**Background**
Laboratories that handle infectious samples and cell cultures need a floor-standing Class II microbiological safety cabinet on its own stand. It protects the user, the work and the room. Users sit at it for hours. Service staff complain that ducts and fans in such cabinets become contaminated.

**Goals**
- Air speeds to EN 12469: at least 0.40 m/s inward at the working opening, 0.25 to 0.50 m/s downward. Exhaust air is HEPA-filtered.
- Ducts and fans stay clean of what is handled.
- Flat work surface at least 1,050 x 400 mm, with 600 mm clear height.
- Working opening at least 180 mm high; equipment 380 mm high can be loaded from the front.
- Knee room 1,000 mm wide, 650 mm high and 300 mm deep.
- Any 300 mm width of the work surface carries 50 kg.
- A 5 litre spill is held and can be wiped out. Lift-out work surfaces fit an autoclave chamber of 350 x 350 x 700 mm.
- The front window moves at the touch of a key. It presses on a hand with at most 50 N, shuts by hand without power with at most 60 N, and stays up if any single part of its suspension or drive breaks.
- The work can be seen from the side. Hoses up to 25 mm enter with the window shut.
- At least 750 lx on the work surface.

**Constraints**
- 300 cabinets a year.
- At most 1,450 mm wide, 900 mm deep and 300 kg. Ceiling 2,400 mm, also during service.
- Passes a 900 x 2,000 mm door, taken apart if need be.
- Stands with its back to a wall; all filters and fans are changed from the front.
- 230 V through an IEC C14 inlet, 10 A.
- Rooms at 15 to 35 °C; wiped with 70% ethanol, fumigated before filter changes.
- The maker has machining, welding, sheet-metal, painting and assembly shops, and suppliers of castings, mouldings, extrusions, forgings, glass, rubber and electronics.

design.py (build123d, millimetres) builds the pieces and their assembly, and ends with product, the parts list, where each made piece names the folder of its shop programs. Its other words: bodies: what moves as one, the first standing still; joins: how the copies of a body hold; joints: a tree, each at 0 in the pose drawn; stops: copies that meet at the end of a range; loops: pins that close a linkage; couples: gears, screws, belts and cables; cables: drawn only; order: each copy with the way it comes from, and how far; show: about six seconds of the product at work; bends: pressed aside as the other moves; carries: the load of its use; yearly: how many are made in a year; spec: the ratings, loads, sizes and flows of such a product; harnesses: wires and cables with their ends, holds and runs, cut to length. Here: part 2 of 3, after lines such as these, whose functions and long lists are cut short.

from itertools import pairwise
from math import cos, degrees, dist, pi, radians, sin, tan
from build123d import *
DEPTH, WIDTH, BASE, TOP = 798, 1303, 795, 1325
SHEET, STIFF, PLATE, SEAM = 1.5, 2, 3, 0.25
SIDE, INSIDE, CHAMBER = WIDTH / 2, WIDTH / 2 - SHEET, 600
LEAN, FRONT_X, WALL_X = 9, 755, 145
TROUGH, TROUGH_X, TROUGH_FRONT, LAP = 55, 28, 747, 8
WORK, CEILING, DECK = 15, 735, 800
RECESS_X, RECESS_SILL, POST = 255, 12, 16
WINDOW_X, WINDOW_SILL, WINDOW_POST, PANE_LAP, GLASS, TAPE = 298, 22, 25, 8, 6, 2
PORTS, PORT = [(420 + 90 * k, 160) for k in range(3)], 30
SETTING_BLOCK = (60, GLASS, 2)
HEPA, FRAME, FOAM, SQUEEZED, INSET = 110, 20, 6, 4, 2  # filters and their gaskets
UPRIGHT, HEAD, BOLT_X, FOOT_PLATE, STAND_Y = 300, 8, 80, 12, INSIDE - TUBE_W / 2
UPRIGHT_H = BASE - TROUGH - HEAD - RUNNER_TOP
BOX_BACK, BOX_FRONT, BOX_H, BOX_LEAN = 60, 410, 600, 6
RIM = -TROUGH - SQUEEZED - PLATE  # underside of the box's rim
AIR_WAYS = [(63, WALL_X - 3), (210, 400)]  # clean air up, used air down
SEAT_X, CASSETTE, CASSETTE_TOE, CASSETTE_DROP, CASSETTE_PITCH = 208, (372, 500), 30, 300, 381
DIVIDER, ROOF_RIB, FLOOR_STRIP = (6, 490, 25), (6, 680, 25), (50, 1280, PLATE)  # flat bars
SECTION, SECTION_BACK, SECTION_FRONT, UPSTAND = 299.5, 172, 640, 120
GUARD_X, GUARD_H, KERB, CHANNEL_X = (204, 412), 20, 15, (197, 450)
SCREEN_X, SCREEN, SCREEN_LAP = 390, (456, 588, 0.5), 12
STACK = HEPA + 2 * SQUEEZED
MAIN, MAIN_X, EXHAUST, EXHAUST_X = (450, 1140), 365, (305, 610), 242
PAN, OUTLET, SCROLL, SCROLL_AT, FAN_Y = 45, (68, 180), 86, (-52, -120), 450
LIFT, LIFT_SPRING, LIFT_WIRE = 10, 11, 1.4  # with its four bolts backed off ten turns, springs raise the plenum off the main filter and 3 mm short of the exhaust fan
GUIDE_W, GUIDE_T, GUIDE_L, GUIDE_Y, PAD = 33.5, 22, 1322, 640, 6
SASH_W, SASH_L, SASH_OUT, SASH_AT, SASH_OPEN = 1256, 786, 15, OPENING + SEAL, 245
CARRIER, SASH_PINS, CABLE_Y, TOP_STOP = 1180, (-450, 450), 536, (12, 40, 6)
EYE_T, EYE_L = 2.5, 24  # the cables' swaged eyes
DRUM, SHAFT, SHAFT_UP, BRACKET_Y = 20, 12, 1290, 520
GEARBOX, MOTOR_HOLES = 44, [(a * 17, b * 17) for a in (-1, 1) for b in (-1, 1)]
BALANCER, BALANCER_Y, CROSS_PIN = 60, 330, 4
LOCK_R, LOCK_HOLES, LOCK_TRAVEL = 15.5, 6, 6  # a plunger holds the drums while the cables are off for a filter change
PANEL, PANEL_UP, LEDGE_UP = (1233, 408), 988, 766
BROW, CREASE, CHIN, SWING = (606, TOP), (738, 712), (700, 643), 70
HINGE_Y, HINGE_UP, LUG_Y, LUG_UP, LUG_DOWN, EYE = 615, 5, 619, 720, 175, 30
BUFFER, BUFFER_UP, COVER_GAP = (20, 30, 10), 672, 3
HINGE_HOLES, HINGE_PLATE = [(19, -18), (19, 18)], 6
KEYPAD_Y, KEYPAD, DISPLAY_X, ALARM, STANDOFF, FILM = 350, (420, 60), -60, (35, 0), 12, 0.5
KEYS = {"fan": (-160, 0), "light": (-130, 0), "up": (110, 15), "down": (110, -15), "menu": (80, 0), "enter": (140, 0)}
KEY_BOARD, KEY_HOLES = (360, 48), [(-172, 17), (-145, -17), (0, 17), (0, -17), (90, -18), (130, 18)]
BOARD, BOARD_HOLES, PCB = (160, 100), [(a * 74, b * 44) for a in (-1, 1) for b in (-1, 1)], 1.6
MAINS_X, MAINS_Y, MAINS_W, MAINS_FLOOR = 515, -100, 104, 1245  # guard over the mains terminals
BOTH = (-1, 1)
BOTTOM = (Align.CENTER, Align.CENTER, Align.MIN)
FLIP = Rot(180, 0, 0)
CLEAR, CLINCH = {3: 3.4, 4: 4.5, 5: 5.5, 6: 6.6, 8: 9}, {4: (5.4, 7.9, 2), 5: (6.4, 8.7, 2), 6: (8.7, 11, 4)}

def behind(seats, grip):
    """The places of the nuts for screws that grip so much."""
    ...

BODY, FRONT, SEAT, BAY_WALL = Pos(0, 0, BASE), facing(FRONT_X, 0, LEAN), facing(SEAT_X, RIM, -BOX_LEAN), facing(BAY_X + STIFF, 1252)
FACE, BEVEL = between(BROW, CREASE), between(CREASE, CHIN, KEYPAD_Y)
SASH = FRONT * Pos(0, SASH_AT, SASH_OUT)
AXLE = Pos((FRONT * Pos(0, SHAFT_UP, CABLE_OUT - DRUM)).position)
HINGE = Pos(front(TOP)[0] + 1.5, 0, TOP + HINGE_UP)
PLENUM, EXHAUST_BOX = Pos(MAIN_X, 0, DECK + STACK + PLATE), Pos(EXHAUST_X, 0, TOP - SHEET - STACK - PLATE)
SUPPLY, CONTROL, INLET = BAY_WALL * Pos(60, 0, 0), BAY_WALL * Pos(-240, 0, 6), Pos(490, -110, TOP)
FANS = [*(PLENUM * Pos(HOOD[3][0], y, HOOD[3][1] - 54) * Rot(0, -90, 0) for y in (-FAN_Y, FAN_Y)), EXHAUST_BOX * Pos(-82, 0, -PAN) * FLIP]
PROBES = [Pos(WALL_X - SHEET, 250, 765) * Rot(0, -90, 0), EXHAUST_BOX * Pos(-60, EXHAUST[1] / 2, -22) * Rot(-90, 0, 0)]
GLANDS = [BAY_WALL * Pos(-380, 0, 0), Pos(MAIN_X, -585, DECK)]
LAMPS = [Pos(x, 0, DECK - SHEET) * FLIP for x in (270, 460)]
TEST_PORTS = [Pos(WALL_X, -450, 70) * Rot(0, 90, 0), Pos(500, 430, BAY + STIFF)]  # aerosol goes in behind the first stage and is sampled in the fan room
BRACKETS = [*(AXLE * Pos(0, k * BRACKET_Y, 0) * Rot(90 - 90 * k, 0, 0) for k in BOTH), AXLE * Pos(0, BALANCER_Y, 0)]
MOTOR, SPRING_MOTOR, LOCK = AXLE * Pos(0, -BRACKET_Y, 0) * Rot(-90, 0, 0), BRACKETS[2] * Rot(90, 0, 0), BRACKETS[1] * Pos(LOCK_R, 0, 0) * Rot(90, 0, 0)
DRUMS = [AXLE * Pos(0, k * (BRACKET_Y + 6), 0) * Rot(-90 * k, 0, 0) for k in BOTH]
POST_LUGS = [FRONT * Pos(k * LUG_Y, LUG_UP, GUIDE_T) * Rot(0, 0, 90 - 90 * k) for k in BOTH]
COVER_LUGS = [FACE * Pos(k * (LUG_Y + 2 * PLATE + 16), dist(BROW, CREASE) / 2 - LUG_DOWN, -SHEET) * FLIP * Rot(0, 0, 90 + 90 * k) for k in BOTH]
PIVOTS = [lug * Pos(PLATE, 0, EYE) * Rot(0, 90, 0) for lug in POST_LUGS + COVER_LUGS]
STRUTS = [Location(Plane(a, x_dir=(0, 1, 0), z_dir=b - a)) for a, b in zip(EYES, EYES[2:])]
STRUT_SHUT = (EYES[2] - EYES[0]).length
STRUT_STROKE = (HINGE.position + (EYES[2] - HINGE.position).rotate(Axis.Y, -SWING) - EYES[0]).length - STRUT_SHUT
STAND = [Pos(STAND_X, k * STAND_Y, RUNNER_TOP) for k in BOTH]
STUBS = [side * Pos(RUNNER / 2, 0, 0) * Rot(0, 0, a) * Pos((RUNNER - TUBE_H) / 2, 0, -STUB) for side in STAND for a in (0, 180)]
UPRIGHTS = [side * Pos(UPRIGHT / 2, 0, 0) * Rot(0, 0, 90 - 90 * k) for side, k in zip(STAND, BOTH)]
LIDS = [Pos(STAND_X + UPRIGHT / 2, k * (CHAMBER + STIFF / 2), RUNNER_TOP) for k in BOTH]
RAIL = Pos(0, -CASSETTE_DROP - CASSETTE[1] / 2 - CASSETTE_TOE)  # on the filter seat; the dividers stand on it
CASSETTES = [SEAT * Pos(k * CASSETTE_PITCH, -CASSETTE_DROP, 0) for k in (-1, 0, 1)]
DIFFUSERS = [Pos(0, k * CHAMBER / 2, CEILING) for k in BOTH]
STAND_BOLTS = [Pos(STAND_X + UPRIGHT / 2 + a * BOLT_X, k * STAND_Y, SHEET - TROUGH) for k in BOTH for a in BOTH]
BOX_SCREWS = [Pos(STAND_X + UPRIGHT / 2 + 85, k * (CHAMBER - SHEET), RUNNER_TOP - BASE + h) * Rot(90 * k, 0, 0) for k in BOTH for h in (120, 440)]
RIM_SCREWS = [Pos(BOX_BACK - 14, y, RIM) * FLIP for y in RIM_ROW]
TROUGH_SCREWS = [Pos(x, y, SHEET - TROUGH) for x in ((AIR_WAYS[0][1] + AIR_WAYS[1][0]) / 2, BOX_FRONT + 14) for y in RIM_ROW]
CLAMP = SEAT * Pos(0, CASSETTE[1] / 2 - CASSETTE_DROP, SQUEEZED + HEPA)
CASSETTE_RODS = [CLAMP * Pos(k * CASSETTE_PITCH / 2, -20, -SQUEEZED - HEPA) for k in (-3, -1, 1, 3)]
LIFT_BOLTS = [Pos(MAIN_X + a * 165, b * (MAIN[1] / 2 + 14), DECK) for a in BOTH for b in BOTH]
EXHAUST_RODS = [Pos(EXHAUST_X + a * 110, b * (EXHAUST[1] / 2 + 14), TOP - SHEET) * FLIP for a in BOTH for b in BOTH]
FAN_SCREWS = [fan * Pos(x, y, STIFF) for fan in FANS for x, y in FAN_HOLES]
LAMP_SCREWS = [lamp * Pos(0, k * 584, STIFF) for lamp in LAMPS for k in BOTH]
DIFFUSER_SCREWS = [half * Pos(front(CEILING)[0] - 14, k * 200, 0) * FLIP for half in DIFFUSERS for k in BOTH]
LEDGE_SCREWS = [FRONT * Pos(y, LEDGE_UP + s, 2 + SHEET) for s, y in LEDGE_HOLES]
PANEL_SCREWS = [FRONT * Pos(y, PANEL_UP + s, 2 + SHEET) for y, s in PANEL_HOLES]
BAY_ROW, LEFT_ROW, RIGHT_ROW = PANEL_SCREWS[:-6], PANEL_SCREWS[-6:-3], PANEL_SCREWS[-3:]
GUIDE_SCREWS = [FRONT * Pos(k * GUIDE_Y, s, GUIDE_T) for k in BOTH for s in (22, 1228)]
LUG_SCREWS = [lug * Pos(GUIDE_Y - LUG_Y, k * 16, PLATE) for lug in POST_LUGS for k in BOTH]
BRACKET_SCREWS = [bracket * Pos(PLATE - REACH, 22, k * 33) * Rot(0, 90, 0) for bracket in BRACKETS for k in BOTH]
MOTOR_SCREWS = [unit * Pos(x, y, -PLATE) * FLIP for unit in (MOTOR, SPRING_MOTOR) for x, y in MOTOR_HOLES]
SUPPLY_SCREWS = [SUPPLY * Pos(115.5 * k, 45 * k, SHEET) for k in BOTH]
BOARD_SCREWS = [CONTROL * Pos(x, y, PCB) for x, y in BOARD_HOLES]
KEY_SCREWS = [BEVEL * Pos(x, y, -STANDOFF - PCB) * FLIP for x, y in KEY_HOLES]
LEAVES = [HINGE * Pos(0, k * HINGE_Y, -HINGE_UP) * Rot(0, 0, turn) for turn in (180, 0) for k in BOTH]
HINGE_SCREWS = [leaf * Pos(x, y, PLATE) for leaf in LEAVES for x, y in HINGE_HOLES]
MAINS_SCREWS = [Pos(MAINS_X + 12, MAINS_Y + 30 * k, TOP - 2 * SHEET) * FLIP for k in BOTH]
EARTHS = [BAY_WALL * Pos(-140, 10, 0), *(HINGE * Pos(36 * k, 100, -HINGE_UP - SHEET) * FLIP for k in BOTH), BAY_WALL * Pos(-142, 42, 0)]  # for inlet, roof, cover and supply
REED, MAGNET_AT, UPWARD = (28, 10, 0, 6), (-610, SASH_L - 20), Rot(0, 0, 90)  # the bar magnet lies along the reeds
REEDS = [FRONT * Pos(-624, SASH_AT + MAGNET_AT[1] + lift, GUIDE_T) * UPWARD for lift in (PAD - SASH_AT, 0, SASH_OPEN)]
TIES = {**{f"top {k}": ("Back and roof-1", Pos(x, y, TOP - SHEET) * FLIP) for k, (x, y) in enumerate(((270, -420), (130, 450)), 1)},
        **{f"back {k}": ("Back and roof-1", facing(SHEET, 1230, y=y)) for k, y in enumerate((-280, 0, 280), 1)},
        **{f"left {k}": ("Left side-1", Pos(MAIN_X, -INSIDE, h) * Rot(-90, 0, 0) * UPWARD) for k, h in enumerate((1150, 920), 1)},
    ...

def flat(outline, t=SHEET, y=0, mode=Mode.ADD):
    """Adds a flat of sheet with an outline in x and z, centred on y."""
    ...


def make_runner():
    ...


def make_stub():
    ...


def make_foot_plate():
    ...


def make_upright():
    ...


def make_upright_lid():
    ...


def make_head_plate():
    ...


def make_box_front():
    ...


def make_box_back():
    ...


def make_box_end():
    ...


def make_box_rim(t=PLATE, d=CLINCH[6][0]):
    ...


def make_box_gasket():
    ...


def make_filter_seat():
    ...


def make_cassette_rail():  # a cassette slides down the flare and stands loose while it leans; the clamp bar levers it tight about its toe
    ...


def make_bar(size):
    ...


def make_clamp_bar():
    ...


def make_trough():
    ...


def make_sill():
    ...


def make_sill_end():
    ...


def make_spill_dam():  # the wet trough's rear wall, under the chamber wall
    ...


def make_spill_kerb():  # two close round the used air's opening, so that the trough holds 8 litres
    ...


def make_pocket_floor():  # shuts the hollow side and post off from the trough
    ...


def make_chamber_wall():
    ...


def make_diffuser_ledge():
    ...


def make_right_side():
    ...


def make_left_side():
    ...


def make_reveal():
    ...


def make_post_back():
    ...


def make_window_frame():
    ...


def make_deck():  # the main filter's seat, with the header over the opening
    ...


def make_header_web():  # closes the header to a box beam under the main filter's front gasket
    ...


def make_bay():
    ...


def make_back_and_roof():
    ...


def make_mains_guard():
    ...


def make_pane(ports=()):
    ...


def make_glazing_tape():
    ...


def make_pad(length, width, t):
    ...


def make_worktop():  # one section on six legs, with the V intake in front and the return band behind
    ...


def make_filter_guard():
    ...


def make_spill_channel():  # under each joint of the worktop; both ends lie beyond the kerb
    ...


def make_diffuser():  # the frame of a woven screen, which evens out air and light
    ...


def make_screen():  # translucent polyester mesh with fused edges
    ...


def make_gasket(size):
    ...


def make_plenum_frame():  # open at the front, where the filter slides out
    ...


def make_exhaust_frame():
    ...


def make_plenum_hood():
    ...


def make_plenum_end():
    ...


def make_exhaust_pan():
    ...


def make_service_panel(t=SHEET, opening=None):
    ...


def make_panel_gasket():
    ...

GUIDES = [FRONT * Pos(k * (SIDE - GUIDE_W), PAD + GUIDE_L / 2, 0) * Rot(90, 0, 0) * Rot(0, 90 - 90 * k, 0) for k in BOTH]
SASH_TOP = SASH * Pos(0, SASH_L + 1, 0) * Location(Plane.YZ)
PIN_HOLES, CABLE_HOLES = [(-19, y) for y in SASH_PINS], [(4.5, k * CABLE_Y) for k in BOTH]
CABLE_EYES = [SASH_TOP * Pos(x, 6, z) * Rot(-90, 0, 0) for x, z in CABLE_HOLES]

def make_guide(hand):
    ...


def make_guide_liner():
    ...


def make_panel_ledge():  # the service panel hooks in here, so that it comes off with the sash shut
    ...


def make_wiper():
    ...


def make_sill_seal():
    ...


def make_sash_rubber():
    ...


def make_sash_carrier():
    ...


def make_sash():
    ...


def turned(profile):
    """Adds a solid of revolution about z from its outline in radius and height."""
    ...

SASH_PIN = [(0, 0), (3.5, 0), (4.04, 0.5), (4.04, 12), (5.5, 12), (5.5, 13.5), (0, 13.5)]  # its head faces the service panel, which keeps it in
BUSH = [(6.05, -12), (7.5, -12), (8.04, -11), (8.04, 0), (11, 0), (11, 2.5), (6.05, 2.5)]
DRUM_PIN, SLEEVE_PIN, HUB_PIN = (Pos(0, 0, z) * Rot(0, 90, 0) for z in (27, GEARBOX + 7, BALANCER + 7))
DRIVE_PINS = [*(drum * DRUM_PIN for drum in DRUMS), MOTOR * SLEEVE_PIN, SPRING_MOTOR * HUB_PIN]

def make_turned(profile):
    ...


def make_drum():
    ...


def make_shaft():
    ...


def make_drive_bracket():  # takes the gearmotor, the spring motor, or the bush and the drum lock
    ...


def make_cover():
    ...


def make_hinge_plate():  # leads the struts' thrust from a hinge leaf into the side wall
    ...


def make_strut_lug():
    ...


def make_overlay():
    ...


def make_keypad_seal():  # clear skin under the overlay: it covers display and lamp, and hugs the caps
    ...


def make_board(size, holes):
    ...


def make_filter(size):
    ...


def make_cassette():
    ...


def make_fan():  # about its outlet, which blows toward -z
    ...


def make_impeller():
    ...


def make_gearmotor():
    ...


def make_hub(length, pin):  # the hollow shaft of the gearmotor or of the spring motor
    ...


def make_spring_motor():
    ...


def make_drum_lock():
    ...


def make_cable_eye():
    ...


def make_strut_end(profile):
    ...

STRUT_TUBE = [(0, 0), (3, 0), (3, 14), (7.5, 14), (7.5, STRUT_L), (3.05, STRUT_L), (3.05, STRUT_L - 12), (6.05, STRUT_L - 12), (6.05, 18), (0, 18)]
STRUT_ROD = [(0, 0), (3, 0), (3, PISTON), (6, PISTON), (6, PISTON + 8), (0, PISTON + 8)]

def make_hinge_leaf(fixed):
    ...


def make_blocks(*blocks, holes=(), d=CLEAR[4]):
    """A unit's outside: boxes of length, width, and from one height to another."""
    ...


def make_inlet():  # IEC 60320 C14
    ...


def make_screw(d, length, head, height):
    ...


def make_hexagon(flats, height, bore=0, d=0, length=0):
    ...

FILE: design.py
def make_tube(bore, *steps):
    """Round steps of diameter, from one height to another."""
    return make_turned([(bore / 2, steps[0][1]), *((d / 2, z) for d, *ends in steps for z in ends), (bore / 2, steps[-1][2])])


def make_clinch(d):
    shank, body, height = CLINCH[d]
    return make_tube(d, (shank, -0.9, 0), (body, 0, height))


def make_gland(d, flats, height, bore):
    with BuildPart() as p:
        add(make_hexagon(flats, 3.5, d=d, length=(d + 4) / 2))
        turned([(0, 3.5), (d / 2, 3.5), (d / 2, 5.5), (flats / 2 + 1, 5.5), (flats / 2 + 1, height - 5), (d / 2, height), (0, height)])
        Hole(bore / 2)
    return p.part


def make_wing_nut():
    with BuildPart() as p:
        Cylinder(5.75, 7.8, align=BOTTOM)
        flat([(-5, 1), (5, 1), (15, 13), (10, 15.6), (4, 7.8), (-4, 7.8), (-10, 15.6), (-15, 13)], 2.4)
        Hole(3)
    return p.part


def make_foot():
    with BuildPart() as p:
        turned([(0, 0), (21, 0), (21, 6), (12, 20), (6, 22), (6, 100), (0, 100)])
        with Locations((0, 0, 20)):
            add(make_hexagon(14, 8))
    return p.part


def make_tie_mount():
    with BuildPart() as p:
        add(make_blocks((19, 19, 0, 1), (10, 6, 0, 4.5)))
        with Locations((0, 0, 2)):
            Box(5, 6, 2, mode=Mode.SUBTRACT)
    return p.part


def at(frame, piece, places):
    return [frame * place * piece for place in places]


if __name__ == "__main__":
    m4, m5, m6 = make_clinch(4), make_clinch(5), make_clinch(6)
    m3x8, m5x10 = make_screw(3, 8, 5.6, 2.4), make_screw(5, 10, 9.5, 2.75)
    m6x12, m6x16 = (make_screw(6, length, 10.5, 3.3) for length in (12, 16))
    m4x8, m4x10, m4x30 = (make_screw(4, length, 7.6, 2.2) for length in (8, 10, 30))
    rod, nut = make_tube(0, (6, -140, 0)), make_hexagon(10, 7, 6)
    box, floor, upright = BODY * Pos(0, 0, RIM), BODY * Pos(0, 0, SHEET - TROUGH), Rot(90, 0, 0)
    keys = [BEVEL * Pos(x, y, -STANDOFF) for x, y in KEYS.values()]
    plugs = [Pos(x, -CHAMBER - SHEET - TAPE, h) * upright for x, h in PORTS]
    assembly = Compound(children=[
        *at(Pos(), make_runner(), STAND),  # Runner
        *at(Pos(), make_stub(), STUBS),  # Stub
        *at(Pos(), make_foot_plate(), STUBS),  # Foot plate
        *at(Pos(), make_foot(), [Pos(stub.position.X, stub.position.Y, 0) for stub in STUBS]),  # Levelling foot
        *at(Pos(), make_hexagon(18, 6, 12), behind(STUBS, FOOT_PLATE)),  # Foot nut
        *at(Pos(), make_upright(), UPRIGHTS),  # Upright
        *at(Pos(), make_upright_lid(), LIDS),  # Upright lid
        *at(Pos(0, 0, UPRIGHT_H), make_head_plate(), UPRIGHTS),  # Head plate
        *at(BODY, m6, behind(BOX_SCREWS, SHEET + STIFF)),  # Stand nut
        *at(BODY, m6x12, BOX_SCREWS),  # Box screw
        *at(BODY, make_hexagon(13, 5.3, d=8, length=12), STAND_BOLTS),  # Stand bolt
        box * make_box_front(),  # Box front-1
        box * Pos(BOX_BACK, 0, 0) * make_box_back(),  # Box back-1
        *at(box, make_box_end(), [Pos(0, k * (CHAMBER - SHEET / 2), 0) for k in BOTH]),  # Box end
        box * make_box_rim(),  # Box rim-1
        box * Pos(0, 0, PLATE + SQUEEZED - FOAM) * make_box_gasket(),  # Box gasket-1
        *at(BODY, m6x16, RIM_SCREWS + TROUGH_SCREWS),  # Rim screw
        *at(BODY, m6, behind(RIM_SCREWS + TROUGH_SCREWS, SHEET - TROUGH - RIM)),  # Rim nut
        BODY * SEAT * make_filter_seat(),  # Filter seat-1
        BODY * SEAT * RAIL * make_cassette_rail(),  # Cassette rail-1
        *at(BODY * SEAT * RAIL, make_bar(DIVIDER), [Pos(rod.position.Y, DIVIDER[1] / 2) for rod in CASSETTE_RODS]),  # Divider
        *at(BODY, make_cassette(), [c * Pos(0, 0, SQUEEZED) for c in CASSETTES]),  # Filter cassette
        *at(BODY, make_gasket(CASSETTE), CASSETTES),  # Cassette gasket
        BODY * CLAMP * make_clamp_bar(),  # Clamp bar-1
        *at(BODY, m6, behind(CASSETTE_RODS, STIFF)),  # Seat nut
        *at(BODY, rod, [r * Pos(0, 0, 133) for r in CASSETTE_RODS]),  # Cassette rod
        *at(BODY, make_wing_nut(), [r * Pos(0, 0, SQUEEZED + HEPA + PLATE) * UPWARD for r in CASSETTE_RODS]),  # Wing nut
        BODY * Pos(0, 0, -TROUGH) * make_trough(),  # Trough-1
        BODY * Pos(SECTION_FRONT - 16, 0, -TROUGH - PLATE) * make_bar(FLOOR_STRIP),  # Floor strip-1
        BODY * make_sill(),  # Sill-1
        *at(BODY, make_sill_end(), [Pos(0, k * (INSIDE - SHEET / 2), 0) for k in BOTH]),  # Sill end
        BODY * Pos(WALL_X, 0, 0) * make_spill_dam(),  # Spill dam-1
        *at(floor * Pos(sum(AIR_WAYS[1]) / 2, 0, 0), make_spill_kerb(), [Rot(0, 0, a) for a in (0, 180)]),  # Spill kerb
        BODY * Pos(WALL_X, 0, 0) * make_chamber_wall(),  # Chamber wall-1
        BODY * Pos(WALL_X, 0, CEILING) * make_diffuser_ledge(),  # Diffuser ledge-1
        BODY * make_left_side(),  # Left side-1
        BODY * make_right_side(),  # Right side-1
        *at(BODY, make_reveal(), [Pos(0, k * (INSIDE + CHAMBER + SHEET) / 2, 0) for k in BOTH]),  # Reveal
        *at(BODY, make_post_back(), [Pos(0, k * (INSIDE + CHAMBER + SHEET) / 2, 0) for k in BOTH]),  # Post back
        *at(BODY, make_window_frame(), [Pos(0, k * (CHAMBER + SHEET / 2), 0) for k in BOTH]),  # Window frame
        *at(BODY, make_pocket_floor(), [Pos(WALL_X, k * (INSIDE + CHAMBER) / 2, 0) for k in BOTH]),  # Pocket floor
        BODY * make_deck(),  # Deck-1
        BODY * make_header_web(),  # Header web-1
        *at(BODY, make_tube(0, (12, -STIFF, 0), (18, 0, 4), (14, 4, 8), (17, 8, 20)), TEST_PORTS),  # Test port
        BODY * make_bay(),  # Bay-1
        BODY * make_back_and_roof(),  # Back and roof-1
        BODY * Pos(EXHAUST_X - EXHAUST[0] / 2 - 10, 0, TOP - SHEET) * FLIP * make_bar(ROOF_RIB),  # Roof rib-1
        *at(BODY, make_glazing_tape(), [Pos(0, y, 0) * upright for y in (-CHAMBER - SHEET, CHAMBER + SHEET + TAPE)]),  # Glazing tape
        *at(BODY, make_pad(*SETTING_BLOCK), [Pos(x, k * (CHAMBER + SHEET + TAPE + GLASS / 2), RECESS_SILL) for k in BOTH for x in (380, 640)]),  # Setting block
        BODY * Pos(0, -CHAMBER - SHEET - TAPE, 0) * upright * make_pane(PORTS),  # Left pane-1
        BODY * Pos(0, CHAMBER + SHEET + TAPE + GLASS, 0) * upright * make_pane(),  # Right pane-1
        *at(BODY, make_tube(0, (PORT + 1.6, -3, 0), (PORT + 0.4, 0, GLASS), (PORT + 12, GLASS, GLASS + 3)), plugs),  # Port plug
        floor * make_filter_guard(),  # Filter guard-1
        *at(floor, make_spill_channel(), [Pos(0, k * SECTION, GUARD_H) for k in (-1, 0, 1)]),  # Spill channel
        *at(BODY, make_worktop(), [Pos(0, k * SECTION, WORK) for k in (-1.5, -0.5, 0.5, 1.5)]),  # Worktop
        *at(BODY, make_diffuser(), DIFFUSERS),  # Diffuser
        *at(BODY, make_screen(), [half * Pos(SCREEN_X, 0, -SCREEN[2]) for half in DIFFUSERS]),  # Screen
        *at(BODY, m4x8, DIFFUSER_SCREWS),  # Diffuser screw
        *at(BODY, m4, behind(DIFFUSER_SCREWS, 2 * SHEET)),  # Diffuser nut
        *at(BODY, make_blocks((24, 1184, 0, STIFF), (24, 1100, 0, 12), holes=[(0, k * 584) for k in BOTH]), LAMPS),  # Lamp
        *at(BODY, m4x8, LAMP_SCREWS),  # Lamp screw
        *at(BODY, m4, behind(LAMP_SCREWS, STIFF + SHEET)),  # Lamp nut
        BODY * Pos(MAIN_X, 0, DECK + SQUEEZED) * make_filter(MAIN),  # Main filter-1
        *at(BODY, make_gasket(MAIN), [Pos(MAIN_X, 0, DECK + z) for z in (0, STACK - FOAM)]),  # Main gasket
        BODY * PLENUM * make_plenum_frame(),  # Plenum frame-1
        BODY * PLENUM * make_plenum_hood(),  # Plenum hood-1
        *at(BODY * PLENUM, make_plenum_end(), [Pos(0, k * (MAIN[1] - 8 + SHEET) / 2, 0) for k in BOTH]),  # Plenum end
        *at(BODY, m6, behind(LIFT_BOLTS, SHEET)),  # Deck nut
        *at(BODY, make_tube(LIFT_SPRING - 2 * LIFT_WIRE, (LIFT_SPRING, 0, STACK)), LIFT_BOLTS),  # Lift spring
        *at(BODY, make_hexagon(10, 4, d=6, length=150), [seat * Pos(0, 0, STACK + PLATE) for seat in LIFT_BOLTS]),  # Lift bolt
        BODY * EXHAUST_BOX * Pos(0, 0, PLATE + SQUEEZED) * make_filter(EXHAUST),  # Exhaust filter-1
        *at(BODY * EXHAUST_BOX, make_gasket(EXHAUST), [Pos(0, 0, PLATE + z) for z in (0, STACK - FOAM)]),  # Exhaust gasket
        BODY * EXHAUST_BOX * FLIP * make_exhaust_frame(),  # Exhaust frame-1
        BODY * EXHAUST_BOX * make_exhaust_pan(),  # Exhaust pan-1
        *at(BODY, m6, behind(EXHAUST_RODS, SHEET)),  # Roof nut
        *at(BODY, rod, [r * Pos(0, 0, 134) for r in EXHAUST_RODS]),  # Exhaust rod
        *at(BODY, nut, [r * Pos(0, 0, STACK + PLATE) for r in EXHAUST_RODS]),  # Exhaust nut
        *at(BODY, make_fan(), FANS),  # Fan
        *at(BODY, make_impeller(), [fan * Pos(SCROLL_AT[0], 0, -SCROLL_AT[1]) * upright for fan in FANS]),  # Impeller
        *at(BODY, m4x8, FAN_SCREWS),  # Fan screw
        *at(BODY, m4, behind(FAN_SCREWS, STIFF + SHEET)),  # Fan nut
        *at(BODY, make_tube(0, (8, -85, -14), (12, -14, 0), (18, 0, 22)), PROBES),  # Airflow probe
        *at(BODY, make_hexagon(18, 6, 12), behind(PROBES, SHEET)),  # Probe nut
        BODY * FRONT * Pos(0, PANEL_UP, -1) * make_panel_gasket(),  # Panel gasket-1
        BODY * FRONT * Pos(0, PANEL_UP, 2) * make_service_panel(),  # Service panel-1
        BODY * FRONT * Pos(0, LEDGE_UP, 0) * Location(Plane.YZ) * make_panel_ledge(),  # Panel ledge-1
        *at(BODY, m4x10, LEDGE_SCREWS + PANEL_SCREWS),  # Panel screw
        *at(BODY, m4, behind(LEDGE_SCREWS + LEFT_ROW + RIGHT_ROW, 2 + 2 * SHEET) + behind(BAY_ROW, 2 + SHEET + STIFF)),  # Panel nut
        BODY * GUIDES[0] * make_guide(0),  # Left guide-1
        BODY * GUIDES[1] * make_guide(1),  # Right guide-1
        *at(BODY, make_guide_liner(), [guide * Pos(13.5, SASH_OUT, 0) for guide in GUIDES]),  # Guide liner
        *at(BODY * FRONT, make_pad(GUIDE_W, GUIDE_T, PAD), [Pos(k * (SIDE - GUIDE_W / 2), PAD, GUIDE_T / 2) * upright for k in BOTH]),  # Sash stop
        *at(BODY * SASH, make_pad(*TOP_STOP), [Pos(k * (SIDE - GUIDE_W + 6), SASH_L + SASH_OPEN + TOP_STOP[1] / 2, -3.5) for k in BOTH]),  # Top stop
        *at(BODY, m4x30, GUIDE_SCREWS),  # Guide screw
        *at(BODY, m4x30, LUG_SCREWS),  # Lug screw
        *at(BODY, m4, behind(GUIDE_SCREWS, GUIDE_T + SHEET) + behind(LUG_SCREWS, PLATE + GUIDE_T + SHEET)),  # Guide nut
        BODY * FRONT * Pos(0, 750, 0) * Location(Plane.YZ) * make_wiper(),  # Wiper-1
        BODY * FRONT * Location(Plane.YZ) * make_sill_seal(),  # Sill seal-1
        BODY * SASH * make_sash(),  # Sash-1
        BODY * SASH_TOP * make_sash_rubber(),  # Sash rubber-1
        BODY * SASH_TOP * make_sash_carrier(),  # Sash carrier-1
        *at(BODY * SASH_TOP, make_turned(SASH_PIN), [Pos(x, 6, z) * upright for x, z in PIN_HOLES]),  # Sash pin
        *at(BODY, make_cable_eye(), CABLE_EYES),  # Cable eye
        *at(BODY, m4x10, [eye * Pos(0, 0, EYE_T) for eye in CABLE_EYES]),  # Eye screw
        *at(BODY, make_drive_bracket(), BRACKETS),  # Drive bracket
        *at(BODY, m5x10, BRACKET_SCREWS),  # Bracket screw
        *at(BODY, m5, behind(BRACKET_SCREWS, PLATE + STIFF)),  # Bracket nut
        BODY * BRACKETS[1] * Pos(0, PLATE, 0) * Rot(-90, 0, 0) * make_turned(BUSH),  # Bush-1
        BODY * AXLE * upright * make_shaft(),  # Shaft-1
        *at(BODY, make_drum(), DRUMS),  # Drum
        BODY * MOTOR * make_gearmotor(),  # Gearmotor-1
        BODY * MOTOR * make_hub(GEARBOX, SLEEVE_PIN),  # Motor sleeve-1
        BODY * SPRING_MOTOR * make_spring_motor(),  # Spring motor-1
        BODY * SPRING_MOTOR * make_hub(BALANCER, HUB_PIN),  # Spring hub-1
        BODY * LOCK * make_drum_lock(),  # Drum lock-1
        BODY * LOCK * make_tube(0, (4, -4.5, 18 + LOCK_TRAVEL), (14, 18 + LOCK_TRAVEL, 34)),  # Lock plunger-1
        *at(BODY, m4x10, MOTOR_SCREWS),  # Motor screw
        *at(BODY, make_tube(2.4, (CROSS_PIN, -14, 14)), DRIVE_PINS),  # Drive pin
        BODY * make_cover(),  # Cover-1
        *at(BODY * FRONT, make_pad(*BUFFER), [Pos(k * INSIDE, BUFFER_UP, GUIDE_T + BUFFER[0] / 2) * Rot(0, -90 * k, 0) for k in BOTH]),  # Cover buffer
        *at(BODY, make_hinge_leaf(True), [HINGE * Pos(0, k * HINGE_Y, 0) for k in BOTH]),  # Roof leaf
        *at(BODY, make_hinge_leaf(False), [HINGE * Pos(0, k * HINGE_Y, 0) for k in BOTH]),  # Cover leaf
        *at(BODY, m5x10, HINGE_SCREWS),  # Hinge screw
        *at(BODY, make_hinge_plate(), [leaf * Pos(0, 0, -SHEET) for leaf in LEAVES]),  # Hinge plate
        *at(BODY, make_strut_lug(), POST_LUGS + COVER_LUGS),  # Strut lug
        *at(BODY, make_tube(0, (6, -11, 0), (8, 0, 16), (13, 16, 21.5)), PIVOTS),  # Strut pin
        *at(BODY, make_blocks((10, 10, 0, 5), holes=[(0, 0)], d=6), behind(PIVOTS, PLATE)),  # Strut nut
        *at(BODY, make_strut_end(STRUT_TUBE), [strut * Pos(0, 0, STRUT_SHUT) * FLIP for strut in STRUTS]),  # Strut tube
        *at(BODY, make_strut_end(STRUT_ROD), STRUTS),  # Strut rod
        BODY * BEVEL * make_keypad_seal(),  # Keypad seal-1
        BODY * BEVEL * Pos(0, 0, FILM) * make_overlay(),  # Keypad overlay-1
        BODY * BEVEL * Pos(0, 0, -STANDOFF - PCB) * make_board(KEY_BOARD, KEY_HOLES),  # Key board-1
        *at(BODY, make_tube(3, (4.2, 0, STANDOFF)), [seat * Pos(0, 0, -STANDOFF - PCB) for seat in KEY_SCREWS]),  # Key standoff
        *at(BODY, m3x8, KEY_SCREWS),  # Key screw
        *at(BODY, make_blocks((12, 12, 0, 4), holes=[(0, 0)], d=3.6), keys),  # Key switch
        *at(BODY, make_tube(0, (3.5, 0.3, 6), (11, 6, STANDOFF + 2)), keys),  # Key cap
        BODY * BEVEL * Pos(DISPLAY_X, 0, -STANDOFF) * make_blocks((80, 36, 0, 9), (70, 24, 9, STANDOFF - 0.3)),  # Display-1
        BODY * CONTROL * make_board(BOARD, BOARD_HOLES),  # Control board-1
        *at(BODY, make_tube(3, (4.2, 0, 8)), [seat * Pos(0, 0, -8 - PCB) for seat in BOARD_SCREWS]),  # Board standoff
        *at(BODY, m3x8, BOARD_SCREWS),  # Board screw
        BODY * SUPPLY * make_blocks((245, 115, 0, SHEET), (215, 115, 0, 30), holes=[(115.5 * k, 45 * k) for k in BOTH]),  # Power supply-1
        *at(BODY, m4x8, SUPPLY_SCREWS),  # Supply screw
        *at(BODY, m4, behind(SUPPLY_SCREWS, SHEET + STIFF)),  # Supply nut
        BODY * INLET * make_inlet(),  # Mains inlet-1
        BODY * Pos(0, MAINS_Y, 0) * make_mains_guard(),  # Mains guard-1
        *at(BODY, m4x8, MAINS_SCREWS),  # Guard screw
        *at(BODY, m4, behind(MAINS_SCREWS, 2 * SHEET)),  # Guard nut
        *at(BODY, make_tube(0, (5, 0, 16)), [face * Pos(0, 0, -t) for face, t in zip(EARTHS, (STIFF, SHEET, SHEET, STIFF))]),  # Earth stud
        *at(BODY, make_hexagon(8, 6.2, 5), [face * Pos(0, 0, 2) for face in EARTHS]),  # Earth nut
        BODY * GLANDS[0] * make_gland(20, 24, 30, 10.4),  # Bay gland-1
        BODY * GLANDS[1] * make_gland(12, 15, 22, 3.8),  # Deck gland-1
        BODY * behind(GLANDS, STIFF)[0] * make_hexagon(30, 10, 20),  # Bay gland nut-1
        BODY * behind(GLANDS, SHEET)[1] * make_hexagon(18, 6, 12),  # Deck gland nut-1
        *at(BODY, make_blocks(REED), REEDS),  # Reed switch
        BODY * SASH * Pos(*MAGNET_AT, GLASS / 2) * UPWARD * make_blocks(REED),  # Magnet-1
        *at(BODY, make_tie_mount(), [place for _, place in TIES.values()]),  # Tie mount
    ])


def spot(frame, *point):
    """A point of a frame on the cabinet, in the product's coordinates."""
    return [round(v, 3) for v in (BODY * frame * Pos(*point or (0, 0, 0))).position]


def way(frame, *along):
    return [round(v, 5) for v in (frame * Pos(*along)).position - frame.position]


def each(name, last, first=1):
    return [f"{name}-{k}" for k in range(first, last + 1)]


def mounts(*places):
    """The tie mounts whose names start so."""
    return [f"Tie mount-{k}" for k, name in enumerate(TIES, 1) if name.startswith(places)]


def put(copies, *moves, **more):
    """A step of the assembly: the moves lead from the piece's place outward."""
    return {"put": [copies] if isinstance(copies, str) else copies, **({"path": [list(m) for m in moves]} if moves else {}), **more}


def group(name, *steps):
    return {"group": name, "steps": list(steps)}


def joined(how, *pairs):
    """Joins of one kind; either side of a pair may be a list of copies."""
    lists = [[[side] if isinstance(side, str) else side for side in pair] for pair in pairs]
    return [[a, b, how] for one, other in lists for a, b in (zip(one, other) if len(one) == len(other) else ((a, b) for a in one for b in other))]


def made(material, finish, *names, **more):
    return {name: {"folder": name.lower().replace(" ", "_"), "material": material, "finish": finish, **more} for name in names}


def bought(what, *names, **more):
    return {name: {"bought": what, **more} for name in names}


def thread(d, pitch, z0, z1, male=True, x=0, y=0):
    return {"male": male, "d": d, "pitch": pitch, "from": [x, y, z0], "to": [x, y, z1]}


def across(d, pitch, x, z, y0, y1):
    """An inside thread along y."""
    return {"male": False, "d": d, "pitch": pitch, "from": [x, y0, z], "to": [x, y1, z]}


WHITE, GREY, STEEL, STAINLESS, BLACK = "#f4f4f2 paint", "#a9abad paint", "steel DC01", "stainless steel 304", "black plastic"
SIDES, PANES, GUIDE_PAIR = ["Left side-1", "Right side-1"], ["Left pane-1", "Right pane-1"], ["Left guide-1", "Right guide-1"]
UP, DOWN, OUT, BACK, LEFT, RIGHT = (lambda d, v=v: [d * c for c in v] for v in ((0, 0, 1), (0, 0, -1), (1, 0, 0), (-1, 0, 0), (0, -1, 0), (0, 1, 0)))
SLOPE, NORMAL = way(FRONT, 0, 1, 0), way(FRONT, 0, 0, 1)
TURN = DRUM * pi / 180  # mm of sash for a degree of the drums
SASH_RANGE = [PAD - SASH_AT, SASH_OPEN]
HANDS = [(1, LEFT, RIGHT), (2, RIGHT, LEFT)]
GEARMOTOR = "self-locking worm gearmotor 24 V 60 W, 12 rpm, 20 N m, with slip clutch set to 0.8 N m, hollow shaft 12"
SPRING, PLUNGER = "constant-torque spring motor 2.9 N m, 4 bands, 6 turns, hollow shaft 12", "index plunger M8 x 1, pin 4, with rest position"
MOTOR_THREADS = [thread(4, 0.7, 0, 10, False, x, y) for x, y in MOTOR_HOLES]

pieces = {
    **made("mild steel S235", WHITE, "Runner", "Stub", "Roof rib"),
    **made("mild steel S235", WHITE, "Hinge plate", threads=[thread(5, 0.8, 0, -HINGE_PLATE, False, x, y) for x, y in HINGE_HOLES]),
    **made("mild steel S235", WHITE, "Foot plate", threads=[thread(12, 1.75, 0, -FOOT_PLATE, False)]),
    **made("mild steel S235", WHITE, "Head plate", threads=[thread(8, 1.25, 0, HEAD, False, BOLT_X * k) for k in BOTH]),
    **made(STEEL, WHITE, "Upright", "Upright lid", "Chamber wall", "Diffuser ledge", "Left side", "Right side", "Reveal", "Post back", "Window frame", "Deck", "Header web", "Bay",
           "Back and roof", "Diffuser", "Plenum frame", "Plenum hood", "Plenum end", "Exhaust frame", "Exhaust pan", "Service panel", "Cover", "Strut lug"),
    **made(STEEL, GREY, "Box front", "Box back", "Box end", "Box rim", "Filter seat", "Cassette rail"),
    **made("mild steel S235", GREY, "Divider"),
    **made(STEEL, "zinc steel", "Mains guard"),
    **made(STEEL, "zinc steel", "Drive bracket", threads=[across(8, 1, LOCK_R, 0, 0, PLATE)]),
    **made("spring steel", "zinc steel", "Lift spring"),
    **made(STAINLESS, WHITE, "Trough", "Floor strip", "Sill", "Sill end"),  # white outside only: the trough's inside is masked and stays bare
    **made(STAINLESS, STAINLESS, "Spill dam", "Spill kerb", "Pocket floor", "Worktop", "Filter guard", "Spill channel", "Clamp bar", "Shaft"),
    **made("foam", "black rubber", "Box gasket", "Cassette gasket", "Main gasket", "Exhaust gasket", "Panel gasket"),
    **made("foam", "white rubber", "Glazing tape"),
    **made("rubber EPDM", "black rubber", "Sash stop", "Top stop", "Sash rubber", "Wiper", "Cover buffer"),
    **made("rubber EPDM", "white rubber", "Setting block", "Sill seal"),
    **made("fabric", "white fabric", "Screen"),
    **made("soda-lime glass", "clear", "Left pane", "Right pane", "Sash"),  # toughened after drilling and grinding
    **made("aluminium 6063-T6", WHITE, "Left guide", "Right guide"),
    **made("aluminium 6063-T6", "aluminium", "Panel ledge"),
    **made("aluminium 6063-T6", "aluminium", "Sash carrier", threads=[across(4, 0.7, x, z, 6, -6) for x, z in CABLE_HOLES]),
    **made("aluminium 6061-T6", "aluminium", "Drum"),
    **made("PVC", "grey plastic", "Guide liner"),
    **made("acetal (POM)", "white plastic", "Bush", "Sash pin"),
    **made("rubber PU", "clear", "Keypad seal"),
    **made("PET", "#1596ad plastic", "Keypad overlay"),
    **made("FR4", "green plastic", "Key board", "Control board"),
    **bought("levelling foot M12 x 80, 42 pad, 5 kN", "Levelling foot", finish=BLACK, material="mild steel S235", grams=110, threads=[thread(12, 1.75, 28, 100)]),  # steel stem on a plastic pad
    **bought("ISO4035 M12", "Foot nut"),
    **bought("ISO4035 M12x1", "Probe nut"),
    **bought("CLINCH M4", "Diffuser nut", "Lamp nut", "Fan nut", "Panel nut", "Guide nut", "Supply nut", "Guard nut"),
    **bought("CLINCH M5", "Bracket nut"),
    **bought("CLINCH M6", "Stand nut", "Rim nut", "Seat nut", "Deck nut", "Roof nut"),  # those in the trough are of the hardened kind for stainless sheet
    **bought("ISO7045 M3x8", "Key screw", "Board screw"),
    **bought("ISO7380 M4x8", "Diffuser screw", "Lamp screw", "Fan screw", "Supply screw", "Guard screw"),
    **bought("ISO7380 M4x10", "Panel screw", "Motor screw", "Eye screw"),
    **bought("ISO7380 M4x30", "Guide screw", "Lug screw"),
    **bought("ISO7380 M5x10", "Bracket screw", "Hinge screw"),
    **bought("ISO7380 M6x12", "Box screw"),
    **bought("ISO7380 M6x16", "Rim screw", material=STAINLESS, finish=STAINLESS),
    **bought("ISO4017 M8x12", "Stand bolt", material=STAINLESS, finish=STAINLESS),
    **bought("ISO4017 M6x150", "Lift bolt"),
    **bought("ISO 8752 spring pin 4 x 28", "Drive pin", material="spring steel", finish="blackened steel", grams=2),
    **bought("ROD M6x140", "Cassette rod", "Exhaust rod"),
    **bought("ISO7040 M6", "Exhaust nut"),
    **bought("DIN 928 square weld nut M6", "Strut nut", material="mild steel S235", finish=WHITE, grams=3, threads=[thread(6, 1, 0, 5, False)]),
    **bought("DIN315 M6", "Wing nut"),
    **bought("STANDOFF M3x12", "Key standoff"),
    **bought("STANDOFF M3x8", "Board standoff"),
    **bought("STUD M5x16", "Earth stud"),
    **bought("ISO7040 M5", "Earth nut"),
    **bought("barrier gland M20, potted round single wires", "Bay gland", material="PA6", finish=BLACK, grams=20, threads=[thread(20, 1.5, 0, -12)]),
    **bought("barrier gland M12, potted round single wires", "Deck gland", material="PA6", finish=BLACK, grams=6, threads=[thread(12, 1.5, 0, -8)]),
    **bought("ISO4035 M20x1.5", "Bay gland nut"),
    **bought("ISO4035 M12x1.5", "Deck gland nut"),
    **bought("self-adhesive bar magnet 28 x 10 x 6 for the reed switch, poles at its ends", "Magnet", finish="white plastic", grams=5),
    **bought("weld-in aerosol test nipple, bore 8, with sealed screw cap", "Test port", material=STAINLESS, finish=STAINLESS, grams=25),
    **bought("swaged eye for 2 mm wire rope, hole 4.3", "Cable eye", material=STAINLESS, finish=STAINLESS, grams=4),
    **bought("self-adhesive reed switch 28 x 10 x 6, with leads", "Reed switch", finish="white plastic", grams=4),
    **bought("self-adhesive cable tie mount 19 x 19", "Tie mount", material="ABS", finish="white plastic", grams=1),
    **bought("ISO 7379 shoulder screw 8 x 16, M6", "Strut pin", material="alloy steel 42CrMo4", finish="blackened steel", grams=14, threads=[thread(6, 1, -1, -11)]),
    **bought("HEPA H14 cassette 372 x 530 x 110 with prefilter mat and handle", "Filter cassette", finish="white plastic", grams=2800),
    **bought("HEPA H14 filter 450 x 1140 x 110", "Main filter", finish="white plastic", grams=8000),
    **bought("HEPA H14 filter 305 x 610 x 110", "Exhaust filter", finish="white plastic", grams=3200),
    # An inflow of 0.45 m/s is 390 m3/h, against 430 Pa with clean filters and 580 Pa with loaded ones; the downflow takes 2 x 350 m3/h at 510 Pa at most
    **bought("EC centrifugal fan 24 V 140 W, 420 m3/h at 600 Pa", "Fan", "Impeller", finish="zinc steel", grams=1000),
    **bought("LED lamp bar 24 V 18 W, 2300 lm, 1100 long", "Lamp", finish="white plastic", grams=300),
    **bought("air velocity probe 5 V, M12 x 1", "Airflow probe", finish=BLACK, grams=30, threads=[thread(12, 1, 0, -14)]),
    **bought(GEARMOTOR, "Gearmotor", finish="aluminium", grams=850, threads=MOTOR_THREADS),
    **bought(GEARMOTOR, "Motor sleeve", finish="zinc steel", grams=80),
    **bought(SPRING, "Spring motor", finish="zinc steel", grams=900, threads=MOTOR_THREADS),
    **bought(SPRING, "Spring hub", finish="zinc steel", grams=90),
    **bought(PLUNGER, "Drum lock", finish="zinc steel", grams=8, threads=[thread(8, 1, 0, -4)]),
    **bought(PLUNGER, "Lock plunger", finish=BLACK, grams=5),
    **bought("gas spring 15/6, 150 N, damped both ways, stroke 190, 612 between eyes", "Strut tube", "Strut rod", finish="blackened steel", grams=110),
    **bought("stainless butt hinge 60 x 60", "Roof leaf", "Cover leaf", finish=STAINLESS, grams=50),
    **bought("silicone blanking grommet for a 30 hole", "Port plug", material="silicone", finish="white rubber", grams=12),
    **bought("tactile switch 12 x 12, 2.5 N, with cap", "Key switch", finish=BLACK, grams=1),
    **bought("tactile switch 12 x 12, 2.5 N, with cap", "Key cap", finish="white plastic", grams=1),
    **bought("LCD display module 16 x 2, I2C, 5 V", "Display", finish="#b9dde6 plastic", grams=35),
    **bought("enclosed power supply 230 V to 24 V 500 W", "Power supply", finish="aluminium", grams=700),

    **bought("IEC C14 mains inlet with switch and 10 A fuses, snap-in", "Mains inlet", finish=BLACK, material="PA6 V0", grams=35),  # rocker and fuse drawer are drawn as part of it
}

joins = [
    *joined("weld", (each("Stub", 2), "Runner-1"), (each("Stub", 4, 3), "Runner-2"), (each("Foot plate", 4), each("Stub", 4)),  # MIG
            *((each(a, 2), each(b, 2)) for a, b in (("Upright", "Runner"), ("Upright lid", "Upright"), ("Head plate", "Upright")))),
    *joined("weld", ("Box front-1", ["Box back-1", "Box rim-1"]), (["Cassette rail-1", "Box rim-1", "Box front-1", *each("Divider", 4)], "Filter seat-1"),  # TIG, airtight; 309L filler where stainless meets mild steel
            (each("Box end", 2), ["Box front-1", "Box back-1", "Box rim-1", "Filter seat-1"]), ("Box back-1", "Box rim-1"), (each("Divider", 4), "Cassette rail-1"),
            (each("Sill end", 2), "Sill-1"), ("Trough-1", ["Sill-1", *each("Sill end", 2), "Spill dam-1", *each("Spill kerb", 2), *each("Pocket floor", 2), "Floor strip-1", "Back and roof-1"]),
            ("Spill kerb-1", "Spill kerb-2"), ("Spill dam-1", ["Chamber wall-1", *each("Pocket floor", 2)]), ("Header web-1", ["Deck-1", *each("Window frame", 2)]), (each("Test port", 2), ["Chamber wall-1", "Bay-1"]),
            ("Chamber wall-1", ["Diffuser ledge-1", "Deck-1", *each("Window frame", 2)]),
            (SIDES, ["Trough-1", "Chamber wall-1", "Deck-1", "Bay-1", "Back and roof-1"]), (["Bay-1", "Roof rib-1", *each("Hinge plate", 2)], "Back and roof-1"),
            *((each(part, 2), other) for part in ("Window frame", "Reveal", "Post back") for other in (SIDES, "Deck-1")),
            *((each(a, 2), each(b, 2)) for a, b in (("Reveal", "Window frame"), ("Post back", "Window frame"), ("Post back", "Reveal"), ("Pocket floor", "Window frame"))),
            (each("Hinge plate", 2), SIDES), (each("Strut nut", 4), each("Strut lug", 4)),
            ("Plenum hood-1", each("Plenum end", 2)), ("Plenum frame-1", ["Plenum hood-1", *each("Plenum end", 2)]), ("Exhaust pan-1", "Exhaust frame-1"),
            (each("Spill channel", 3), "Filter guard-1"), (each("Strut lug", 4, 3) + each("Hinge plate", 4, 3), "Cover-1")),
    *joined("press", (each("Stand nut", 2), "Upright lid-1"), (each("Stand nut", 4, 3), "Upright lid-2"), (each("Seat nut", 4), "Filter seat-1"),
            (each("Rim nut", 6), "Trough-1"), (each("Rim nut", 18, 7), "Box rim-1"), (each("Drive pin", 4), "Shaft-1"), (each("Drive pin", 4), [*each("Drum", 2), "Motor sleeve-1", "Spring hub-1"]),
            (each("Diffuser nut", 4) + each("Lamp nut", 4) + each("Deck nut", 4) + each("Panel nut", 7), "Deck-1"),
            (each("Panel nut", 10, 8) + each("Guide nut", 2) + each("Guide nut", 6, 5), "Left side-1"),
            (each("Panel nut", 13, 11) + each("Guide nut", 4, 3) + each("Guide nut", 8, 7), "Right side-1"),
            (each("Panel nut", 20, 14) + each("Bracket nut", 6) + each("Supply nut", 2) + each("Board standoff", 4) + ["Earth stud-1", "Earth stud-4"], "Bay-1"),
            (each("Roof nut", 4) + each("Guard nut", 2) + ["Earth stud-2"], "Back and roof-1"), (["Earth stud-3"] + each("Key standoff", len(KEY_HOLES)), "Cover-1"),
            (each("Fan nut", 8), "Plenum hood-1"), (each("Fan nut", 12, 9), "Exhaust pan-1"), ("Bush-1", "Drive bracket-2"), (each("Sash pin", 2), "Sash carrier-1")),
    # Gaskets are drawn at their free thickness, and so reach a third of it into what squeezes them
    *joined("glue", (each("Cassette gasket", 3), each("Filter cassette", 3)), (each("Main gasket", 2), "Main filter-1"), (each("Exhaust gasket", 2), "Exhaust filter-1"),
            ("Box gasket-1", "Box rim-1"), ("Panel gasket-1", "Service panel-1"), (each("Glazing tape", 2), PANES), (each("Glazing tape", 2), each("Window frame", 2)),
            (each("Setting block", 2), "Reveal-1"), (each("Setting block", 4, 3), "Reveal-2"), (each("Guide liner", 2), GUIDE_PAIR), (each("Sash stop", 2), GUIDE_PAIR),
            (each("Top stop", 2), each("Guide liner", 2)), ("Wiper-1", "Deck-1"), ("Sash rubber-1", ["Sash-1", "Sash carrier-1"]), ("Keypad seal-1", ["Keypad overlay-1", "Cover-1"]),
            ("Sill seal-1", "Sill-1"), (each("Screen", 2), each("Diffuser", 2)), (each("Cover buffer", 2), "Cover-1"),
            ("Magnet-1", "Sash-1"), (each("Reed switch", 3), "Left guide-1"), (each("Tie mount", len(TIES)), [host for host, _ in TIES.values()])),
    *joined("solder", (each("Key switch", len(KEYS)) + ["Display-1"], "Key board-1")),
    *joined("snap", (each("Port plug", 3), "Left pane-1"), ("Mains inlet-1", "Back and roof-1")),
    *joined("rests", ("Filter guard-1", "Trough-1")),  # it lifts out like the worktops, but has no joint of its own
]

bodies = {
    "frame": [],
    "sash": ["Sash-1", "Magnet-1", "Sash rubber-1", "Sash carrier-1", *each("Sash pin", 2), *each("Cable eye", 2), *each("Eye screw", 2)],
    "winch": ["Shaft-1", "Motor sleeve-1", "Spring hub-1", *each("Drum", 2), *each("Drive pin", 4)],
    "plunger": ["Lock plunger-1"],
    "cover": ["Cover-1", "Keypad seal-1", "Keypad overlay-1", "Key board-1", "Display-1", *mounts("cover"), *each("Cover buffer", 2), *each("Cover leaf", 2), *each("Hinge screw", 8, 5), "Earth stud-3", "Earth nut-3", *each("Key switch", len(KEYS)),
              *(copy for name in ("Hinge plate", "Strut lug", "Strut pin", "Strut nut") for copy in each(name, 4, 3)), *each("Key standoff", len(KEY_HOLES)), *each("Key screw", len(KEY_HOLES))],
    **{f"{name.lower()} {k}": [f"{name}-{k}"] for name, count in (("Strut tube", 2), ("Strut rod", 2), ("Impeller", 3), ("Worktop", 4), ("Key cap", len(KEYS))) for k in range(1, count + 1)},
}


def joint(name, kind, on, moves, frame, axis, span=None, **more):
    return {"name": name, "type": kind, "on": on, "moves": moves, "at": spot(frame), "axis": axis, **({"range": span} if span else {}), **more}


# The levelling feet are set once, and the plenum rises only for a filter change; they and the gearmotor's clutch have no joints
joints = [
    joint("winch", "hinge", "frame", "winch", AXLE, LEFT(1), [lift / TURN for lift in SASH_RANGE], holds_by=["Gearmotor-1", "Motor sleeve-1"]),
    joint("sash", "slide", "frame", "sash", SASH, SLOPE, SASH_RANGE),
    joint("drum lock", "slide", "frame", "plunger", LOCK, RIGHT(1), [0, LOCK_TRAVEL], holds_by=["Drum lock-1", "Lock plunger-1"], after={"winch": SASH_RANGE[0] / TURN}),
    joint("cover", "hinge", "frame", "cover", HINGE, LEFT(1), [0, SWING], holds_by=["Strut tube-1", "Strut rod-1"]),
    *(joint(f"strut swing {k}", "hinge", "frame", f"strut rod {k}", strut, RIGHT(1), [0, 15.3]) for k, strut in enumerate(STRUTS, 1)),
    *(joint(f"strut {k}", "slide", f"strut rod {k}", f"strut tube {k}", strut, way(strut, 0, 0, 1), [0, STRUT_STROKE]) for k, strut in enumerate(STRUTS, 1)),  # the part of the stroke that the cover uses
    *(joint(f"fan {k}", "hinge", "frame", f"impeller {k}", fan * Pos(SCROLL_AT[0], 0, -SCROLL_AT[1]), way(fan, 0, 1, 0)) for k, fan in enumerate(FANS, 1)),
    *(joint(f"worktop {k}", "slide", "frame", f"worktop {k}", Pos(400, (k - 2.5) * SECTION, WORK), UP(1), [0, 90], loose=True) for k in range(1, 5)),  # then forward, under the raised sash
    *(joint(f"{name} key", "slide", "cover", f"key cap {k}", BEVEL * Pos(xy), way(BEVEL, 0, 0, -1), [0, 0.3]) for k, (name, xy) in enumerate(KEYS.items(), 1)),
]

PLENUM_UNIT = ["Plenum frame-1", "Plenum hood-1", *(copy for name, count in (("Plenum end", 2), ("Fan", 2), ("Impeller", 2), ("Fan nut", 8), ("Fan screw", 8)) for copy in each(name, count))]

order = [
    *(step for k, out, inward in HANDS for step in (
        group(f"lid {k}", put(f"Upright lid-{k}"), put(each("Stand nut", 2 * k, 2 * k - 1), out(20))),
        group(f"stand {k}", put(f"Runner-{k}"), put(each("Stub", 2 * k, 2 * k - 1), DOWN(100)), put(each("Foot plate", 2 * k, 2 * k - 1), DOWN(30)), put(f"Upright-{k}", UP(50)),
              put(f"@lid {k}", inward(60)), put(f"Head plate-{k}", UP(30)), put(each("Foot nut", 2 * k, 2 * k - 1), DOWN(30)), put(each("Levelling foot", 2 * k, 2 * k - 1), DOWN(100))))),
    group("seat", put("Filter seat-1"), put(each("Seat nut", 4), way(SEAT, 0, 0, -30)), put("Cassette rail-1", way(SEAT, 0, 0, 40)), put(each("Divider", 4), way(SEAT, 0, 60, 0), way(SEAT, 0, 0, 40))),
    group("rim", put("Box rim-1"), put(each("Rim nut", 18, 7), DOWN(30))),
    group("filter box", put("Box end-1"), put("@seat", RIGHT(50)), put("Box front-1", OUT(400)), put("Box back-1", BACK(50)), put("Box end-2", RIGHT(50)), put("@rim", UP(30)),
          put("Box gasket-1", UP(30))),
    put("@filter box"),
    put("@stand 1", LEFT(100)), put(each("Box screw", 2), RIGHT(40), way(SEAT, 0, 700, 0)),
    put("@stand 2", RIGHT(100)), put(each("Box screw", 4, 3), LEFT(40), way(SEAT, 0, 700, 0)),
    put(each("Cassette rod", 4), way(SEAT, 0, 0, 20), way(SEAT, 0, 200, 0)),
    group("trough", put("Trough-1"), put(each("Rim nut", 6), UP(100)), put("Spill dam-1", UP(100)), put("Spill kerb-1", UP(100)), put("Spill kerb-2", UP(100)),
          put("Floor strip-1", DOWN(30)), put("Sill-1", UP(100)), put(each("Sill end", 2), UP(100))),
    group("deck", put("Deck-1"), put(each("Lamp nut", 4), UP(30)), put(each("Deck nut", 4), DOWN(100)), put(each("Diffuser nut", 4), UP(8), BACK(700)),
          put(each("Panel nut", 7), way(FRONT, 0, 0, -20), BACK(700)), put("Header web-1", BACK(15), DOWN(100))),
    group("bay", put("Bay-1"), put(each("Bracket nut", 6) + each("Supply nut", 2) + each("Board standoff", 4) + ["Earth stud-1", "Earth stud-4"], BACK(40)),
          put(each("Panel nut", 20, 14), way(FRONT, 0, 0, -200)), put("Test port-2", UP(200))),
    group("back", put("Back and roof-1"), put(each("Roof nut", 4) + each("Guard nut", 2) + ["Earth stud-2"], UP(30)), put(["Roof rib-1", *each("Hinge plate", 2)], DOWN(60), OUT(600))),
    *(group(f"side {k}", put(SIDES[k - 1]), put(each("Panel nut", 7 + 3 * k, 5 + 3 * k) + each("Guide nut", 2 * k, 2 * k - 1) + each("Guide nut", 4 + 2 * k, 3 + 2 * k), way(FRONT, 0, 0, -10), inward(100)),
            put(f"Reveal-{k}", inward(100)), put(f"Post back-{k}", inward(100)), put(f"Window frame-{k}", inward(100)), put(f"Pocket floor-{k}", DOWN(50))) for k, out, inward in HANDS),
    group("shell", put("@trough"), put("Chamber wall-1", UP(100)), put(["Diffuser ledge-1", "Test port-1"], OUT(700)), put("@side 1", UP(12), LEFT(100)), put("@side 2", UP(12), RIGHT(100)),
          put("@deck", BACK(20), way(FRONT, 0, 700, 0)), put("@bay", BACK(700)), put("@back", BACK(10), UP(1400))),
    put("@shell", UP(100)), put(each("Rim screw", 6), DOWN(800)), put(each("Rim screw", 18, 7), UP(100), OUT(700)),
    *(put(each("Stand bolt", 2 * k, 2 * k - 1), UP(30), inward(100), UP(100), OUT(700)) for k, out, inward in HANDS),
    *(step for k, out, inward in HANDS for step in (put(f"Glazing tape-{k}", out(100)), put(each("Setting block", 2 * k, 2 * k - 1), out(100)), put(PANES[k - 1], out(100)))),
    put(each("Port plug", 3), LEFT(100)),
    put(each("Lamp", 2), DOWN(200), OUT(700)), put(each("Lamp screw", 4), DOWN(200), OUT(700)),
    put("Airflow probe-1", BACK(100), UP(250), OUT(900)), put("Probe nut-1", OUT(100), DOWN(100), OUT(700)),
    put("Deck gland-1", UP(50), OUT(700)), put("Deck gland nut-1", DOWN(100), OUT(700)), put("Bay gland-1", OUT(300)), put("Bay gland nut-1", BACK(50), DOWN(200), OUT(700)),
    put(mounts("duct"), OUT(800)), put(mounts("roof"), DOWN(40), OUT(300)), put(mounts("back", "top"), OUT(10), DOWN(250), OUT(800)), put(mounts("left"), RIGHT(100), DOWN(50), OUT(500)),
    put("Control board-1", OUT(300)), put(each("Board screw", 4), OUT(300)),
    group("exhaust", put("Exhaust pan-1"), put(each("Fan nut", 12, 9), UP(80)), put("Exhaust frame-1", UP(30)), put("Airflow probe-2", RIGHT(120)), put("Probe nut-2", LEFT(100), UP(100))),
    group("exhaust filter", put("Exhaust filter-1"), put("Exhaust gasket-1", DOWN(30)), put("Exhaust gasket-2", UP(30)), put("@exhaust", DOWN(50))),
    put(each("Exhaust rod", 4), DOWN(250), OUT(700)), put("@exhaust filter", DOWN(200), OUT(700)), put(each("Exhaust nut", 4), DOWN(100), OUT(700)),
    put(["Fan-3", "Impeller-3"], DOWN(40), OUT(800)), put(each("Fan screw", 12, 9), DOWN(260), OUT(700)),
    group("plenum", put("Plenum hood-1"), put(each("Fan nut", 8), OUT(60), DOWN(300)), put("Plenum end-1", LEFT(30)), put("Plenum end-2", RIGHT(30)), put("Plenum frame-1", DOWN(30)),
          put(["Fan-1", "Impeller-1", "Fan-2", "Impeller-2"], BACK(200)), put(each("Fan screw", 8), BACK(300))),
    put(each("Lift spring", 4), UP(30), OUT(700)), put("@plenum", UP(3), OUT(800)),
